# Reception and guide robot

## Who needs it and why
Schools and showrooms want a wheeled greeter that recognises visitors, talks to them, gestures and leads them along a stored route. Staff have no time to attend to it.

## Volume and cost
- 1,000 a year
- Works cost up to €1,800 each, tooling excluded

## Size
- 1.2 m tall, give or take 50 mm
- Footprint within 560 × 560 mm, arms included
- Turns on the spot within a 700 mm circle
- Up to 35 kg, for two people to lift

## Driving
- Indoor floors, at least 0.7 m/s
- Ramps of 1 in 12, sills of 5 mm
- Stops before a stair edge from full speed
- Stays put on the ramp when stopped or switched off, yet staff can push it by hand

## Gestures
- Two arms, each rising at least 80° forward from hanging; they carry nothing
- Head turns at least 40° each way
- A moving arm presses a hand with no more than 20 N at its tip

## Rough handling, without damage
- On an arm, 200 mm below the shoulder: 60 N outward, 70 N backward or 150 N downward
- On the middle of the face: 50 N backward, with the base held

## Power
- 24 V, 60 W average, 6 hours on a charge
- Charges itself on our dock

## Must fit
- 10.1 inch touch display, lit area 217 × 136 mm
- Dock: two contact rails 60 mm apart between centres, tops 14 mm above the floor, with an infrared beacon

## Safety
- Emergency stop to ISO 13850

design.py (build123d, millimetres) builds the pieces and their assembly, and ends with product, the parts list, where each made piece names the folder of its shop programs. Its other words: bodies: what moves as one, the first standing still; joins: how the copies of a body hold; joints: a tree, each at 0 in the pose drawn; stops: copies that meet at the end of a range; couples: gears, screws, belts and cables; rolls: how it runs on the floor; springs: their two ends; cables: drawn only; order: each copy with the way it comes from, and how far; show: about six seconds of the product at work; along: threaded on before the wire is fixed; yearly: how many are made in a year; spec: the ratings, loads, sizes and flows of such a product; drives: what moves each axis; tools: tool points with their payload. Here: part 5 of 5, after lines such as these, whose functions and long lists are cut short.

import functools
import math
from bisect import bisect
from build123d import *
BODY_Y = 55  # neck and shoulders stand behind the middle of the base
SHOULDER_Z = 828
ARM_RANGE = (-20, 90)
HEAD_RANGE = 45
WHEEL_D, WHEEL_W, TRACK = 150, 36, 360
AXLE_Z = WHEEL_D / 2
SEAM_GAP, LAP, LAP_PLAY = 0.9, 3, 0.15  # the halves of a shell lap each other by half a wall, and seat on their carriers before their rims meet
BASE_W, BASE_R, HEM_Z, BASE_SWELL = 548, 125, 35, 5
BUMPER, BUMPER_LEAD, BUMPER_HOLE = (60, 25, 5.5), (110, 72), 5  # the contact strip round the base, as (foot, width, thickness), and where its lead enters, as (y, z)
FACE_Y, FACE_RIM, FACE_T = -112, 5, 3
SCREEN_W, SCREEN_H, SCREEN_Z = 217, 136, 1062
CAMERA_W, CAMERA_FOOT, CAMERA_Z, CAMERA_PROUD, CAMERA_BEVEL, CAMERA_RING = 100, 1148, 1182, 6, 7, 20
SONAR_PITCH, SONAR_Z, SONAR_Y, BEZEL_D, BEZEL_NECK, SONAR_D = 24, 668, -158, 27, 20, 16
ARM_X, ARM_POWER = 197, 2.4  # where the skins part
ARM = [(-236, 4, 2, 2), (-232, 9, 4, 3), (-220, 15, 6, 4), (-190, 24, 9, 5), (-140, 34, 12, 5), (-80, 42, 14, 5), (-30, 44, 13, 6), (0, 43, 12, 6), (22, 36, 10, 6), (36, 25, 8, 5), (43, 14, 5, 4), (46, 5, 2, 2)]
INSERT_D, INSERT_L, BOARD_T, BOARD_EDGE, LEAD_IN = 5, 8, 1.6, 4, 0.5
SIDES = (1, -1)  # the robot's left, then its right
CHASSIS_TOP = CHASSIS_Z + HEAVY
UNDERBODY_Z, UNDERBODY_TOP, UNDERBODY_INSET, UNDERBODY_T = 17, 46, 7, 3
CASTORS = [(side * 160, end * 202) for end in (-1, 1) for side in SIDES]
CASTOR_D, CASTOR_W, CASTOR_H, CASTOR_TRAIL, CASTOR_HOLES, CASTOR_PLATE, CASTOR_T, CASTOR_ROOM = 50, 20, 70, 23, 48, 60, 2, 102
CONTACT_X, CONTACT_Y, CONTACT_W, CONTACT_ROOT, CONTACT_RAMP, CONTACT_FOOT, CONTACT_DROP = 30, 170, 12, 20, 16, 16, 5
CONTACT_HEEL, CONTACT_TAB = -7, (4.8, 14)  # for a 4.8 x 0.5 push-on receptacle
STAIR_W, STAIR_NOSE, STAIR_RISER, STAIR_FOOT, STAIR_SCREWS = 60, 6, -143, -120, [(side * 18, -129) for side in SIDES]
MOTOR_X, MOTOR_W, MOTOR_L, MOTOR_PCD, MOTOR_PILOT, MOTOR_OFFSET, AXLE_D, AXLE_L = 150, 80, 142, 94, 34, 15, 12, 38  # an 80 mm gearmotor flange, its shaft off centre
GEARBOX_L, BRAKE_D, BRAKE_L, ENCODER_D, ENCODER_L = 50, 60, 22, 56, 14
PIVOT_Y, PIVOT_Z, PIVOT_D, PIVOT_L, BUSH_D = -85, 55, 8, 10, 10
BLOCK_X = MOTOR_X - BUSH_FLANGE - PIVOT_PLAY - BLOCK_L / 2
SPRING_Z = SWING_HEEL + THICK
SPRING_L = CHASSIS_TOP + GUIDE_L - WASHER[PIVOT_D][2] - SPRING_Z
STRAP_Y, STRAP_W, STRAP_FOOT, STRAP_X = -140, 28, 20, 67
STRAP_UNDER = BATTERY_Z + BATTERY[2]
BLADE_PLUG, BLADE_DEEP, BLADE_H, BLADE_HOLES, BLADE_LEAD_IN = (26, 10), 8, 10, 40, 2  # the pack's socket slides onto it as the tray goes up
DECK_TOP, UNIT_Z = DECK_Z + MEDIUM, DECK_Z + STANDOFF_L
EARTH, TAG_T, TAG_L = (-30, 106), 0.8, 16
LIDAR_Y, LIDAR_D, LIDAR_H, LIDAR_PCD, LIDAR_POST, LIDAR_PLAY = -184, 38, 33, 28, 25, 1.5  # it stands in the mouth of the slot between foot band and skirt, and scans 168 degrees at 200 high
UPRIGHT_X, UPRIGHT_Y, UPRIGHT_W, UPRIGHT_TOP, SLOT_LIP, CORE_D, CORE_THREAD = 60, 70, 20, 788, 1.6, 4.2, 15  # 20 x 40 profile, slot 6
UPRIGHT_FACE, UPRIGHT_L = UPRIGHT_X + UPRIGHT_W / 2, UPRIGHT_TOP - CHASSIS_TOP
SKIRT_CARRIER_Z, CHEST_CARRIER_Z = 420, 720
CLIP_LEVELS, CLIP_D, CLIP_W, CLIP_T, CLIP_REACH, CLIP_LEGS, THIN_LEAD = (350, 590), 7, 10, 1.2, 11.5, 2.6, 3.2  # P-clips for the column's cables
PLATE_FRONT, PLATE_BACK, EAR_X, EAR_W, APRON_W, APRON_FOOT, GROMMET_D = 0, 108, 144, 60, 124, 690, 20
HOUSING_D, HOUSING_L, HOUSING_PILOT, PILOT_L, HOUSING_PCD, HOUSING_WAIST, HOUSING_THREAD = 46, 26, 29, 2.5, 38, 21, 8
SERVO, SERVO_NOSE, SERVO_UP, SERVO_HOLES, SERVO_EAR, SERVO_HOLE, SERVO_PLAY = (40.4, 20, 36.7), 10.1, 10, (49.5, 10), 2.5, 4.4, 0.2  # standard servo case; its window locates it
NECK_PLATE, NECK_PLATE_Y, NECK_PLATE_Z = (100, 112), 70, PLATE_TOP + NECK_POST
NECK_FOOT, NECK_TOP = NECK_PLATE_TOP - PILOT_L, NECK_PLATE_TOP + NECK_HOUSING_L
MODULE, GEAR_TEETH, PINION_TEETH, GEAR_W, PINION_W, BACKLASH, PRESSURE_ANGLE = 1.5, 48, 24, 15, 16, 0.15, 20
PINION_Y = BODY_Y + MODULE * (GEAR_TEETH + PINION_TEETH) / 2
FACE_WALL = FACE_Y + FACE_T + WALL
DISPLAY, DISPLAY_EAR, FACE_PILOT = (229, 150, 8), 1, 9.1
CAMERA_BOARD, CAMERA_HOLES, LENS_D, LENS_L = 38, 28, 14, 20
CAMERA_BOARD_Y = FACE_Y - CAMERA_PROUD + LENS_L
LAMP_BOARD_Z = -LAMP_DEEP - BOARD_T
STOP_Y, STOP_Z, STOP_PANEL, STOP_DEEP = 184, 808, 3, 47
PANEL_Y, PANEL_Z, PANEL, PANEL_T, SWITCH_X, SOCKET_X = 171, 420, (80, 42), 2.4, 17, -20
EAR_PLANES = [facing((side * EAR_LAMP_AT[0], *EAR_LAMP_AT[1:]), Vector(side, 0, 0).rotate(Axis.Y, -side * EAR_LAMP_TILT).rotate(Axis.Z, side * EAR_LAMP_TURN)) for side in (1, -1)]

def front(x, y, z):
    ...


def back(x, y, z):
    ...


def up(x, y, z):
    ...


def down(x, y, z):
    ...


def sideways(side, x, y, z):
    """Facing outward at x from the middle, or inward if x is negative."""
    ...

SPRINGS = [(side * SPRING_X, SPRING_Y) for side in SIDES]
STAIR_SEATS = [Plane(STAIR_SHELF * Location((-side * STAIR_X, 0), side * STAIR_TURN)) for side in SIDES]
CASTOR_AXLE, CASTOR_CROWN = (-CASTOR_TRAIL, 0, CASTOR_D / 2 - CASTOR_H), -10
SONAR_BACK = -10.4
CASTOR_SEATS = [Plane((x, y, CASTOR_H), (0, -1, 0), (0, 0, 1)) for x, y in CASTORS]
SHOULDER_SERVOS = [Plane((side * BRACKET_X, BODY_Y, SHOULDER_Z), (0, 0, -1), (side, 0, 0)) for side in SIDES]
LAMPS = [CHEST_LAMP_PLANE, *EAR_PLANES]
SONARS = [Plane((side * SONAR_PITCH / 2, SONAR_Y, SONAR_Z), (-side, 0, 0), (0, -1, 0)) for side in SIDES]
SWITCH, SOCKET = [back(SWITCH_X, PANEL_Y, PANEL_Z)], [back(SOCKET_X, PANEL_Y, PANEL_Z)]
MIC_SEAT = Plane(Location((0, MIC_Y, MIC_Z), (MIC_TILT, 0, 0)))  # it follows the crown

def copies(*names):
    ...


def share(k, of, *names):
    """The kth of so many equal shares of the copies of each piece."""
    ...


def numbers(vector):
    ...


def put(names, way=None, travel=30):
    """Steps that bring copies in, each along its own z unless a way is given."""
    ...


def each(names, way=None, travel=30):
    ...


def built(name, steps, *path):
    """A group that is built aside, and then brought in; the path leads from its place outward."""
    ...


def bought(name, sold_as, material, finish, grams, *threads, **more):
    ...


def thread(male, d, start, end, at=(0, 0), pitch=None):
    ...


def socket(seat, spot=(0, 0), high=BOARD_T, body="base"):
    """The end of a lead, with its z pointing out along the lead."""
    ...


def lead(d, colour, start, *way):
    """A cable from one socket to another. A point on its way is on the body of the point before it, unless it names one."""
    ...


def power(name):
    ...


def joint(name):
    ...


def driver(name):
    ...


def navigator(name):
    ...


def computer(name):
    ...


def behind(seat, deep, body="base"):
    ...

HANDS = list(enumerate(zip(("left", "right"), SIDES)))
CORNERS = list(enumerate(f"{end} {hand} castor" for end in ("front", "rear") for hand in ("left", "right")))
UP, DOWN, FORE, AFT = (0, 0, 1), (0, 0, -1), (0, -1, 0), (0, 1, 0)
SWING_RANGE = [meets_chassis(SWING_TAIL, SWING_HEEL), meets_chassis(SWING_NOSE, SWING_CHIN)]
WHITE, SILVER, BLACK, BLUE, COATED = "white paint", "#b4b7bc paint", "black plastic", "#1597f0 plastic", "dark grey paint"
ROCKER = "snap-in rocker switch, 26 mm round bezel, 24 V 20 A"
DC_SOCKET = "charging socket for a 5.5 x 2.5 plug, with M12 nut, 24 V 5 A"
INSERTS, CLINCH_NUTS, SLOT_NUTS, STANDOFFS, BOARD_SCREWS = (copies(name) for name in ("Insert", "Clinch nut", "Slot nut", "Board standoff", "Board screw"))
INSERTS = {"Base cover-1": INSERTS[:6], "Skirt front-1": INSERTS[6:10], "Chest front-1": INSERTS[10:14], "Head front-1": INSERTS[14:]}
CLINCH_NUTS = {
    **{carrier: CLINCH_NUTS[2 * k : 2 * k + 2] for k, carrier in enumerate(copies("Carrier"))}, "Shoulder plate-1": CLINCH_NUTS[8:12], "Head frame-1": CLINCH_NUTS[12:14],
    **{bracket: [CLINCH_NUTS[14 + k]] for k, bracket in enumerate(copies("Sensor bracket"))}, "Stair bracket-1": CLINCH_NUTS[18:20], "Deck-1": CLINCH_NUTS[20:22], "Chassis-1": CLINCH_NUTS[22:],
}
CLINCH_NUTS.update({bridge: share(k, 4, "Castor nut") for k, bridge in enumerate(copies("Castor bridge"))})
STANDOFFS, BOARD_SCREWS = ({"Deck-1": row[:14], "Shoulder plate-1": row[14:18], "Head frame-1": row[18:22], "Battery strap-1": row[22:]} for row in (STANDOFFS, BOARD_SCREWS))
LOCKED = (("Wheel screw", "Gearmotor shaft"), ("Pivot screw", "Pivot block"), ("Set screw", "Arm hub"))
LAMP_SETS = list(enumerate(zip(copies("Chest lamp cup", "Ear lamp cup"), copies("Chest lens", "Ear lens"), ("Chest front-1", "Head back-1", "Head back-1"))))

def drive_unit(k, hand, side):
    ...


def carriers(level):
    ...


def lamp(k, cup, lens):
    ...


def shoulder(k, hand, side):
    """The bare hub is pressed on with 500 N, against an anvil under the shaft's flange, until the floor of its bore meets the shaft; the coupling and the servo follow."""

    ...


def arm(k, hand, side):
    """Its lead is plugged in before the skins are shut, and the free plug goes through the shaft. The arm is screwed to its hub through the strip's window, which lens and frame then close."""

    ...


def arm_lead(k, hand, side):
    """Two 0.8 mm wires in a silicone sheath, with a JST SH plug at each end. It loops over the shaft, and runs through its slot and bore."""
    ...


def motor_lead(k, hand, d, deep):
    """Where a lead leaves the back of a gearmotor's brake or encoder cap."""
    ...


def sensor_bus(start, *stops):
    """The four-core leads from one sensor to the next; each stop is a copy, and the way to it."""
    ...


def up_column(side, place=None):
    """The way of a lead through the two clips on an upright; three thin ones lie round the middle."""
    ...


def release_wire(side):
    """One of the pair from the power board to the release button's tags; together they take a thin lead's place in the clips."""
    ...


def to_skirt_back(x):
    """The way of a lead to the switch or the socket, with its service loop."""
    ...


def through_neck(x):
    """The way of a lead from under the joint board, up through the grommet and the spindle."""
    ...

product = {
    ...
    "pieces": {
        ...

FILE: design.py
        **bought("Main switch", ROCKER, "pa6", BLACK, 6), **bought("Switch rocker", ROCKER, "pc", BLACK, 2.5),
        **bought("Charge socket", DC_SOCKET, "pa6, glass-filled", BLACK, 2.6, thread(True, 12, -14, 0, pitch=1)), **bought("Socket nut", DC_SOCKET, "brass", "nickel", 2, thread(False, 12, 0, 4.3, pitch=1)),
    },
    "bodies": {
        "base": ["Chassis-1"],
        **{f"{hand} swing": [f"{hand.title()} swing bracket-1", *share(k, 2, "Pivot bush", "Gearmotor", "Motor screw")] for k, (hand, _) in HANDS},
        **{f"{hand} wheel": share(k, 2, "Gearmotor shaft", "Wheel key", "Wheel hub", "Tyre", "Wheel washer", "Wheel screw") for k, (hand, _) in HANDS},
        **{f"{castor} {part}": share(k, 4, f"Castor {part}") for k, castor in CORNERS for part in ("fork", "wheel")},
        **{f"{hand} arm": share(k, 3, "Servo output") + share(
            k, 2, "Shoulder shaft", "Arm stop pin", "Horn screw", "Coupling disc", "Shaft screw", "Slip ring", "Shoulder bearing inner ring", "Circlip", "Arm hub", "Set screw",
            "Arm inner skin", "Arm spine", "Arm screw", "Strip board", "Strip screw", "Arm outer skin", "Skin screw", "Tip screw", "Strip frame", "Strip lens",
        ) for k, (hand, _) in HANDS},
        "head": [*copies(
            "Neck spindle", "Neck bearing inner ring", "Neck spacer", "Gear screw", "Neck gear", "Neck stop pin", "Lock nut", "Neck sleeve", "Sleeve screw", "Head frame", "Head frame screw", "Head tie", "Tie screw", "Computer", "Head front", "Face screw", "Face panel", "Display",
            "Display screw", "Camera", "Camera screw", "Camera housing", "Camera housing screw", "Microphone block", "Microphone gasket", "Microphone array", "Microphone screw", "Head back", "Head back screw", "Ear lamp cup", "Ear lens",
        ), *copies("Lamp board")[1:], *copies("Lamp screw")[2:], *INSERTS["Head front-1"], *CLINCH_NUTS["Head frame-1"], *STANDOFFS["Head frame-1"], *BOARD_SCREWS["Head frame-1"]],
        "pinion": ["Servo output-3", *copies("Neck pinion", "Pinion screw")],
    },
    "joins": [
        *[[tabbed, "Chassis-1", "weld"] for tabbed in copies("Castor bridge", "Gusset", "Cross member")],  # MIG, at the tabs, and with fillets along gussets and cross member
        *[[gusset, "Cross member-1", "weld"] for gusset in copies("Gusset")],  # MIG
        *[[fastener, host, "press"] for table in (CLINCH_NUTS, STANDOFFS) for host, fasteners in table.items() for fastener in fasteners],
        *[[insert, shell, "press"] for shell, inserts in INSERTS.items() for insert in inserts],  # knurled, and melted in with a hot tip
        *[[bush, f"{hand.title()} swing bracket-1", "press"] for k, (hand, _) in HANDS for bush in share(k, 2, "Pivot bush")],
        *[[pressed, f"{host}-{k + 1}", "press"] for k in range(2) for name, host in (("Shoulder bearing outer ring", "Shoulder housing"), ("Arm stop pin", "Arm hub"), ("Slip ring", "Shoulder shaft"), ("Slip ring", "Arm hub"), ("Block dowel", "Pivot block"), ("Carrier pin", "Upright")) for pressed in share(k, 2, name)],
        *[[pressed, host, "press"] for name, host in (("Neck bearing outer ring", "Neck housing-1"), ("Neck stop pin", "Neck gear-1")) for pressed in copies(name)],
        *[[f"{a}-{k + 1}", f"{b}-{k + 1}", "glue"] for k in range(2) for a, b in (("Strip frame", "Arm outer skin"), ("Strip lens", "Arm outer skin"))],  # adhesive film on the ledge, which peels off to change an arm
        *[[sonar, bezel, "glue"] for sonar, bezel in zip(copies("Sonar"), copies("Sonar bezel"))],
        *[[glued, host, "glue"] for _, (cup, lens, shell) in LAMP_SETS for glued, host in ((lens, cup), (cup, shell))],
        *[[bezel, "Chest front-1", "glue"] for bezel in copies("Sonar bezel")],
        *[[f"{a}-1", f"{b}-1", "glue"] for a, b in (("Foot band", "Base cover"), ("Contact strip", "Base cover"), ("Hip band", "Waist"), ("Chest band", "Waist"), ("Microphone block", "Head front"))],
        *[[f"{a}-1", f"{b}-1", "glue"] for a, b in (("Face panel", "Head front"), ("Microphone gasket", "Head front"), ("Battery pad", "Battery tray"))],  # adhesive film
        *[[screw, f"{host}-{k + 1}", "glue"] for k in range(2) for name, host in LOCKED for screw in share(k, 2, name)],  # thread-locking compound, which a key undoes
        ["Lock nut-1", "Neck spindle-1", "glue"], ["Gear screw-1", "Neck gear-1", "glue"],  # thread-locking compound
        *[[f"Circlip-{k + 1}", f"Shoulder shaft-{k + 1}", "snap"] for k in range(2)],
        ["Main switch-1", "Skirt back-1", "snap"],
        ["Grommet-1", "Shoulder plate-1", "snap"],
    ],

    "joints": [
        *[{"name": f"{hand} swing", "type": "hinge", "on": "base", "moves": f"{hand} swing", "at": [side * BLOCK_X, PIVOT_Y, PIVOT_Z], "axis": [1, 0, 0], "range": SWING_RANGE} for _, (hand, side) in HANDS],
        *[{"name": f"{hand} wheel", "type": "hinge", "on": f"{hand} swing", "moves": f"{hand} wheel", "at": [side * TRACK / 2, 0, AXLE_Z], "axis": [1, 0, 0]} for _, (hand, side) in HANDS],
        *[{"name": f"{castor} swivel", "type": "hinge", "on": "base", "moves": f"{castor} fork", "at": [*CASTORS[k], CASTOR_H], "axis": [0, 0, 1]} for k, castor in CORNERS],
        *[{"name": f"{castor} wheel", "type": "hinge", "on": f"{castor} fork", "moves": f"{castor} wheel", "at": numbers(CASTOR_SEATS[k].from_local_coords(CASTOR_AXLE)), "axis": [1, 0, 0]} for k, castor in CORNERS],
        *[{"name": f"{hand} shoulder", "type": "hinge", "on": "base", "moves": f"{hand} arm", "at": [side * (EAR_X + HOUSING_L / 2), BODY_Y, SHOULDER_Z], "axis": [-1, 0, 0], "range": list(ARM_RANGE)} for _, (hand, side) in HANDS],
        {"name": "head turn", "type": "hinge", "on": "base", "moves": "head", "at": [0, BODY_Y, (NECK_FOOT + NECK_TOP) / 2], "axis": [0, 0, 1], "range": [-HEAD_RANGE, HEAD_RANGE]},
        {"name": "neck pinion", "type": "hinge", "on": "base", "moves": "pinion", "at": [0, PINION_Y, NECK_PLATE_Z - SERVO_UP], "axis": [0, 0, 1]},
    ],
    "stops": [{"joint": f"{hand} swing", "at": end, "between": [f"{hand.title()} swing bracket-1", "Chassis-1"]} for _, (hand, _) in HANDS for end in SWING_RANGE],
    "couples": [{"follows": "neck pinion", "drive": "head turn", "ratio": -GEAR_TEETH / PINION_TEETH, "between": ["Neck pinion-1", "Neck gear-1"]}],
    "springs": [{"copy": f"Spring-{k + 1}", "from": [f"{hand} swing", [*SPRINGS[k], SPRING_Z]], "to": ["base", [*SPRINGS[k], SPRING_Z + SPRING_L]]} for k, (hand, _) in HANDS],
    "rolls": {"along": list(FORE), "wheels": [*[[f"{hand} wheel", f"Tyre-{k + 1}"] for k, (hand, _) in HANDS], *[[f"{castor} wheel", f"Castor wheel-{k + 1}"] for k, castor in CORNERS]]},
    "drives": [
        *[{"joint": f"{hand} wheel", "by": share(k, 2, "Gearmotor", "Gearmotor shaft"), "rated": 4.6, "peak": 8, "speed": 600, "brake": True} for k, (hand, _) in HANDS],
        *[{"joint": f"{hand} shoulder", "by": share(k, 3, "Servo", "Servo output"), "rated": 1.5, "peak": 3, "speed": 60} for k, (hand, _) in HANDS],  # the servo gives 4.9, the tolerance ring passes 3
        {"joint": "head turn", "by": share(2, 3, "Servo", "Servo output"), "rated": 2.7, "peak": 8.8, "speed": 60},
    ],
    "tools": [{"on": f"Arm outer skin-{k + 1}", "at": [side * ARM_X, BODY_Y, SHOULDER_Z + ARM[0][0]], "payload_kg": 0} for k, (_, side) in HANDS],
    # Rails, all from the power board:
    #   24 V, 20 A fuse, from the battery's blade plug through the main switch; socket and dock charge the battery through diodes and a 7.5 A fuse
    #   24 V drives, 14 A peak, 15 A fuse, through two relays in series, to the two-channel driver; each gearmotor's lead carries its phases, Hall sensors and encoder
    #   24 V stop loop, 0.75 A resettable fuse, by a four-core lead to the stop button
    #   24 V brakes, 0.17 A each, from the stop loop behind both of its channels, by a lead to each gearmotor; without it their springs hold 3 N m at each wheel, three times a 5 degree ramp
    #   24 V brake release, 0.5 A resettable fuse, from ahead of the main switch; while the button beside the stop button is held, the robot can be pushed, whether it is stopped or off
    #   12 V servos, 5 A, made from the drives' rail, up the column to the joint board, which has a bus socket for each of the three servos; each is set to 1 A, its rated torque, so a hand stops it
    #   12 V logic, 5 A, up the column to the joint board: the amplifier; each lamp, strip and the sonar behind a 0.2 A resettable fuse; and computer and display, through the neck, behind one of 2 A
    #   5 V, 3 A, to the navigation computer, which feeds the lidar and, on three buses, the stair, range, floor and dock sensors, and commands the driver and the joint board
    # Under 21.5 V the converters shut down, which leaves a flat battery enough for the brake release.
    # One break contact of the stop button drops the first relay, the other the pilot relay, which opens the precharge path. Either drops the second relay, the brakes, the driver's enable and the servos' rail.
    # The power board's controller reads both contacts, and keeps the relays off until both have opened and shut again and the stop has been acknowledged on the screen.
    # It then closes the first relay on a precharge resistor, and the second on the charged rail; it starts neither if one is found welded, or while a charger is plugged in or the release is held.
    # It reads the battery's voltage, gauge and thermistor and the voltage at socket and dock, and reports them and the stop to the navigation computer.
    # The contact strip ends in a resistor. A touch or a broken lead drops both relays, the brakes and the driver's enable; they come back two seconds after the strip is free.
    # Camera and microphones hang on the head's computer by USB. There is no fan.
    # The leads to the backs of chest and skirt hang in service loops, so that either shell stands off by 130 while a hand connects them
    "cables": [
        lead(6, "red", socket(back(-5, STRAP_Y + BLADE_PLUG[1] / 2, STRAP_UNDER + 13), high=0), (-2, -80, 134), (0, -10, 124), (-3, 40, 132), (-14, 70, 165), (-25, 58, 204), (-32, 30, 200), power("battery")),
        lead(3, "grey", socket(back(6, STRAP_Y + BLADE_PLUG[1] / 2, STRAP_UNDER + 13), high=0), (6, -80, 135), (0, -10, 137), (-12, 44, 141), (-24, 56, 166), (-34, 38, 222), (-45, -16, 205), power("pack")),
        lead(5, "red", power("driver"), (43, -32, 196), (59, -19, 218), (76, -5, 196), driver("supply")),
        lead(3, "yellow", power("enable"), (31, -50, 182), (48, -66, 196), (66, -74, 180), driver("enable")),
        lead(6, "black", motor_lead(0, "left", ENCODER_D, MOTOR_L - ENCODER_L / 2), (15, 52, 98), ("base", 20, 76, 140), (38, 46, 208), (84, 16, 222), driver("left motor")),
        lead(6, "black", motor_lead(1, "right", ENCODER_D, MOTOR_L - ENCODER_L / 2), (-13, 54, 96), ("base", 4, 86, 135), (22, 58, 195), (58, 20, 208), driver("right motor")),
        lead(3, "red", motor_lead(0, "left", BRAKE_D, MOTOR_L - ENCODER_L - BRAKE_L / 2), (33, 50, 98), ("base", 34, 62, 140), (32, 30, 192), (40, -34, 204), power("left brake")),
        lead(3, "red", motor_lead(1, "right", BRAKE_D, MOTOR_L - ENCODER_L - BRAKE_L / 2), (-31, 52, 100), ("base", 2, 58, 150), (20, 30, 196), (36, -44, 214), power("right brake")),
        lead(3, "red", power("navigator"), (-43, -100, 184), (-55, -88, 198), (-66, -74, 184), navigator("supply")),
        lead(3, "grey", power("data"), (-51, -50, 182), (-58, -37, 194), (-66, -24, 182), navigator("power data")),
        lead(3, "grey", navigator("driver"), (-62, -92, 208), (55, -100, 204), driver("data")),
        lead(3, "grey", navigator("lidar"), (-102, -96, 192), (-78, -134, 194), (-48, -172, 181), socket(sideways(-1, LIDAR_D / 2, LIDAR_Y, DECK_TOP + LIDAR_POST + 5), high=0)),
        *sensor_bus(
            navigator("stair sensors"), ("Stair sensor", 1, (-120, -82, 196), (-90, -112, 236), (-52, -160, 256), (-32, -184, 244)), ("Stair sensor", 0, (-14, -186, 240), (0, -188, 244), (14, -186, 240)),
        ),
        *sensor_bus(
            navigator("front sensors"), ("Range sensor", 2, (-146, -72, 192), (-208, -76, 140), (-250, -50, 68)), ("Floor sensor", 1, (-252, -70, 60), (-246, -135, 74), (-236, -196, 64)),
            ("Range sensor", 0, (-226, -214, 66), (-185, -242, 86), (-110, -252, 76), (-14, -253, 58)), ("Floor sensor", 0, (14, -253, 58), (110, -252, 76), (185, -242, 86), (226, -214, 66)),
            ("Range sensor", 1, (236, -196, 64), (246, -135, 74), (252, -70, 60)),
        ),
        *sensor_bus(
            navigator("rear sensors"), ("Floor sensor", 3, (-114, 24, 196), (-150, 110, 150), (-234, 186, 90)), ("Floor sensor", 5, (-226, 214, 66), (-185, 238, 88), (-106, 245, 70)),
            ("Dock sensor", 1, (-86, 254, 62), (-61, 258, 58)), ("Range sensor", 3, (-38, 258, 54), (-12, 255, 54)), ("Dock sensor", 0, (12, 255, 54), (38, 258, 54)),
            ("Floor sensor", 4, (61, 258, 58), (86, 254, 62)), ("Floor sensor", 2, (106, 245, 70), (185, 238, 88), (226, 214, 66)),
        ),
        lead(2.5, "black", power("bumper"), (52, 30, 176), (84, 38, 172), (132, 64, 160), (184, 116, 122), (244, 112, 76), socket(sideways(1, 1 - BASE_W / 2, *BUMPER_LEAD), high=0)),
        lead(5, "red", power("switch"), (5, 30, 230), *to_skirt_back(SWITCH_X), behind(SWITCH[0], 25)),
        lead(4, "red", power("charger"), (-42, 10, 240), *to_skirt_back(SOCKET_X), behind(SOCKET[0], 18.5)),
        *[lead(2.5, colour, power("dock"), (-54 - side * 2, -2, 212), (-39 + side * 2, 54, 190), (side * 26, 124, 100), socket(up(side * CONTACT_X, CONTACT_Y + CONTACT_HEEL, UNDERBODY_Z), high=CONTACT_TAB[1])) for side, colour in zip(SIDES, ("red", "black"))],
        lead(2.5, "green", power("chassis"), (-48, 24, 192), (-44, 54, 168), (-40, 68, 100), (EARTH[0], 68, 44), socket(front(EARTH[0], EARTH[1] - TAG_L, CHASSIS_TOP + 2.2), high=0)),
        lead(THIN_LEAD, "yellow", power("stop"), (-16, -16, 235), (-36, 36, 296), *up_column(-1, 2), (-32, 64, 640), (-22, 82, 620), (-12, 100, 598), (-6, 120, 626), (-5, 122, 740), socket(down(-5, STOP_Y - STOP_DEEP + 8, STOP_Z), high=19)),
        *[release_wire(side) for side in SIDES],
        lead(7, "black", power("column"), (44, -70, 232), (45, 34, 290), *up_column(1), (41, 24, 644), (38, -20, 652), (36, -44, 678), (36, -20, 702), joint("supply")),
        lead(THIN_LEAD, "grey", navigator("data"), (-72, 10, 240), (-47, 38, 296), *up_column(-1, 1), (-42, 20, 646), (-38, -24, 664), (-38, -37, 690), joint("data")),
        *[lead(3, "black", joint(f"{hand} servo"), (side * 42, -26, 790), (side * 56, 3, 826), (side * 62, 45, SHOULDER_Z), behind(SHOULDER_SERVOS[k], SERVO[2] - SERVO_UP)) for k, (hand, side) in HANDS],
        lead(3, "black", joint("neck servo"), (16, -26, 792), (54, 10, 812), (62, 66, 852), (44, 104, 868), socket(sideways(1, SERVO_NOSE, PINION_Y, 868), high=0)),
        *[arm_lead(k, hand, side) for k, (hand, side) in HANDS],
        lead(3, "black", joint("chest lamp"), (-8, -65, 745), behind(LAMPS[0], -LAMP_BOARD_Z)),
        *[lead(3, "grey", joint(f"{hand} sonar"), (-36 + side * 8, -62, 718 + side * 6), (side * SONAR_PITCH / 2, -118, SONAR_Z + 6), behind(SONARS[k], -SONAR_BACK)) for k, (hand, side) in HANDS],
        *[lead(3, "black", joint(f"{hand} speaker"), (52, -29 - side * 4, 717), (46, -16, 675 - side * 3), (26 + side * 6, 36, 644), (20 + side * 8, 74, 580), (14 + side * 12, 114, 596), (side * 28, 136, 672), socket(down(side * 28, 146, CHEST_CARRIER_Z), high=20)) for _, (hand, side) in HANDS],
        lead(7, "black", joint("head"), (6, -18, 702), (4, -42, 677), (1, -16, 652), *through_neck(0), (0, 26, 1010), (0, -30, 1023), computer("trunk")),
        *[lead(3, "black", joint(f"{hand} ear"), (-14 + side * 4, -29, 686), (-8 + side * 4, -10, 662), *through_neck(side * 5.5), (side * 40, 66, 1035), (side * 100, 82, 1074), behind(EAR_PLANES[k], -LAMP_BOARD_Z, "head")) for k, (hand, side) in HANDS],
        lead(1.5, "grey", computer("display"), (34, -50, 1010), (22, -62, 997), socket(back(14, FACE_WALL + DISPLAY[2], 997), high=0, body="head")),
        lead(3, "black", computer("camera"), (14, -42, 1132), (4, -60, 1164), socket(back(0, CAMERA_BOARD_Y + BOARD_T, CAMERA_Z - CAMERA_HOLES / 2), high=5, body="head")),
        lead(3, "black", computer("microphones"), (-15, -25, 1118), (-3, -4, 1160), behind(MIC_SEAT, BOARD_T + 6, "head")),
    ],
    "order": [
        {"put": ["Chassis-1"]}, *put(CLINCH_NUTS["Chassis-1"]),
        *[step for (_, castor), bridge in zip(CORNERS, copies("Castor bridge")) for step in built(f"{castor} bridge", [{"put": [bridge]}, *put(CLINCH_NUTS[bridge])], (0, 0, 30))], *put(["Cross member-1"], UP), *put(copies("Gusset"), UP, 50),
        *[step for k, _ in CORNERS for step in put(share(k, 4, "Castor plate", "Castor fork", "Castor wheel"), DOWN, 80)], *put(copies("Castor screw"), travel=70),
        *put(copies("Upright"), travel=110), *put(share(0, 2, "Upright screw")), *put(copies("Carrier pin")), *put(SLOT_NUTS[:8], UP, UPRIGHT_L), *put(copies("Gusset screw")),
        *each(copies("Clip nut"), UP, UPRIGHT_TOP - CLIP_LEVELS[0] + 10), *put(copies("Cable clip")), *put(copies("Clip washer")), *put(copies("Clip screw")),
        *[step for k, (hand, side) in HANDS for step in drive_unit(k, hand, side)], *put(copies("Block screw")),
        *put(copies("Spring"), travel=90), *put(copies("Spring washer")), *put(copies("Spring guide"), travel=100), *put(copies("Guide nut")),
        *built("battery strap", [{"put": ["Battery strap-1"]}, *put(STANDOFFS["Battery strap-1"], DOWN), *put(["Battery plug-1"]), *put(BOARD_SCREWS["Battery strap-1"])], (0, 0, 100)), *put(copies("Strap screw")),
        *[step for k, bracket in enumerate(copies("Sensor bracket")) for step in built(f"range sensor {k + 1}", [{"put": [bracket]}, *put(CLINCH_NUTS[bracket]), *each(share(k, 4, "Range sensor", "Range sensor screw"))], (0, 0, 30))],
        *put(copies("Dock sensor", "Floor sensor")), *put(copies("Sensor screw")), *each(copies("Earth tag", "Earth screw")), *put(copies("Deck post")), *put(copies("Deck post screw")),
        *built("deck", [
            {"put": ["Deck-1"]}, *put(CLINCH_NUTS["Deck-1"]), *put(STANDOFFS["Deck-1"], DOWN), *put(copies("Power board", "Motor driver", "Navigation computer")), *put(BOARD_SCREWS["Deck-1"]),
            *built("lidar", [{"put": ["Lidar-1"]}, *put(copies("Lidar post"))], (0, 0, 40)), *put(copies("Lidar screw")),
        ], (0, 0, 700)), *put(copies("Deck screw")),
        *built("base cover", [{"put": ["Base cover-1"]}, *put(INSERTS["Base cover-1"]), *put(copies("Short cover post", "Long cover post")), *put(["Foot band-1"], DOWN, 330), *put(["Contact strip-1"], UP, 280)], (0, 0, 780)),
        *built("underbody", [{"put": ["Underbody-1"]}, *put(copies("Dock contact"), DOWN), *put(copies("Contact screw")), *put(copies("Contact nut"))], (0, 0, -60)), *put(copies("Cover screw")),
        *built("stair sensors", [
            {"put": ["Stair bracket-1"]}, *[{"put": [nut], "path": [numbers(seat.z_dir * -8), [side * STAIR_W, 0, 0]]} for nut, seat, side in zip(CLINCH_NUTS["Stair bracket-1"], STAIR_SEATS, SIDES)],
            *put(copies("Stair sensor")), *put(copies("Stair sensor screw")),
        ], (0, 0, 200)), *put(copies("Stair bracket screw")),
        *carriers(0),
        *built("skirt front", [{"put": ["Skirt front-1"]}, *put(INSERTS["Skirt front-1"])], (0, -300, 0)), *put(share(0, 2, "Front shell screw")),
        *built("skirt back", [{"put": ["Skirt back-1"]}, *put(copies("Main switch", "Switch rocker")), *each(copies("Charge socket", "Socket nut"))], (0, 250, 0)), *put(share(0, 2, "Back shell screw"), travel=50),
        *built("waist", [{"put": ["Waist-1"]}, *each(["Hip band-1", "Chest band-1"], UP, 160)], (0, 0, 350)),
        *carriers(1),
        *built("shoulders and neck", [
            {"put": ["Shoulder plate-1"]}, *put(CLINCH_NUTS["Shoulder plate-1"]), *put(STANDOFFS["Shoulder plate-1"], AFT), *put(["Grommet-1"]), *put(["Joint board-1"]), *put(BOARD_SCREWS["Shoulder plate-1"]),
            *[step for k, (hand, side) in HANDS for step in shoulder(k, hand, side)],
            *put(copies("Neck post")), *put(share(0, 2, "Neck post screw")),
            *built("neck", [
                {"put": ["Neck housing-1"]}, *put(share(0, 2, "Neck bearing outer ring", "Neck bearing inner ring"), DOWN), *put(["Neck spacer-1"], travel=40), *put(share(1, 2, "Neck bearing outer ring", "Neck bearing inner ring")),
                *put(["Neck plate-1"], DOWN), *put(copies("Neck housing screw")), *put(["Neck spindle-1"], travel=80),
                *built("neck gear", [{"put": ["Neck gear-1"]}, *put(["Neck stop pin-1"])], (0, 0, -50)), *put(["Lock nut-1"]), *put(["Gear screw-1"]),
                *put(share(2, 3, "Servo", "Servo output"), travel=70), *put(share(2, 3, "Servo washer")), *put(share(2, 3, "Servo screw")), *put(["Neck pinion-1"], DOWN), *put(copies("Pinion screw")),
            ], (0, 0, 60)), *put(share(1, 2, "Neck post screw")),
        ], (0, 0, 110)), *put(share(1, 2, "Upright screw")),
        *[step for k, (hand, side) in HANDS for step in arm(k, hand, side)],
        *built("chest front", [
            {"put": ["Chest front-1"]}, *put(INSERTS["Chest front-1"]), *lamp(0, *LAMP_SETS[0][1][:2]), *each(copies("Sonar bezel", "Sonar")),
        ], (0, -260, 0)), *put(share(1, 2, "Front shell screw")),
        *built("chest back", [
            {"put": ["Chest back-1"]}, *put(copies("Speaker"), FORE, 60), *put(copies("Speaker screw")), *put(copies("Stop button", "Stop button head")), *put(["Stop button nut-1"]), *put(["Stop button contacts-1"], FORE),
            *put(copies("Release button", "Release button cap"), travel=45), *put(["Release button nut-1"], travel=40),
        ], (0, LAP, 0), (0, 200, 20)), *put(share(1, 2, "Back shell screw"), travel=60),
        *built("head frame", [
            {"put": ["Head frame-1"]}, *put(CLINCH_NUTS["Head frame-1"]), *put(STANDOFFS["Head frame-1"], FORE), *put(["Neck sleeve-1"], DOWN), *put(copies("Sleeve screw")), *put(["Computer-1"]), *put(BOARD_SCREWS["Head frame-1"]),
            *put(copies("Head tie"), UP, 40), *put(copies("Tie screw")),
        ], (0, 0, 80)), *put(copies("Head frame screw")),
        *built("face", [
            {"put": ["Head front-1"]}, *put(INSERTS["Head front-1"]), *put(["Camera housing-1"]), *put(copies("Camera housing screw")), *put(["Face panel-1"]),
            *put(["Display-1"], AFT, 180), *put(copies("Display screw")), *put(["Camera-1"], AFT, 60), *put(copies("Camera screw")),
            *each(copies("Microphone block", "Microphone gasket", "Microphone array"), DOWN), *put(copies("Microphone screw")),
        ], (0, -200, 0)), *put(copies("Face screw")),
        *put(["Head back-1"], AFT, 150), *put(copies("Head back screw"), travel=110),
        *[step for k, (cup, lens, _) in LAMP_SETS[1:] for step in lamp(k, cup, lens)],
        *built("battery", [{"put": ["Battery tray-1"]}, *each(copies("Battery pad", "Battery"))], (0, 0, -130)), *put(copies("Tray screw")),
    ],
    "show": [
        {"move": {"roll": 300}, "seconds": 1},
        {"light": True, "move": {"head turn": -30, "right shoulder": 85}, "seconds": 1.5},
        {"move": {"right shoulder": 55}, "seconds": 0.5},
        {"move": {"right shoulder": 85}, "seconds": 0.5},
        {"move": {"head turn": 45, "right shoulder": 0, "left shoulder": 80}, "seconds": 1.5},
        {"move": {"roll": 700, "head turn": 0, "left shoulder": 0}, "seconds": 1.5},
    ],
    # A push across an arm or on the face is limited by the force that tips the robot; a pull straight down is a hand's full force.
    "spec": {"size": [558, 558, 1212], "grams": 31500, "volts": 24, "watts": 60, "run_hours": 6, "loads": [
        *[{"on": "Arm inner skin-1", "newtons": newtons, "way": list(way), "at": [ARM_X, BODY_Y, SHOULDER_Z - 200]} for newtons, way in ((60, (1, 0, 0)), (70, AFT), (150, DOWN))],
        {"on": "Head front-1", "newtons": 50, "way": list(AFT), "at": [0, FACE_Y, SCREEN_Z]},
    ]},
}
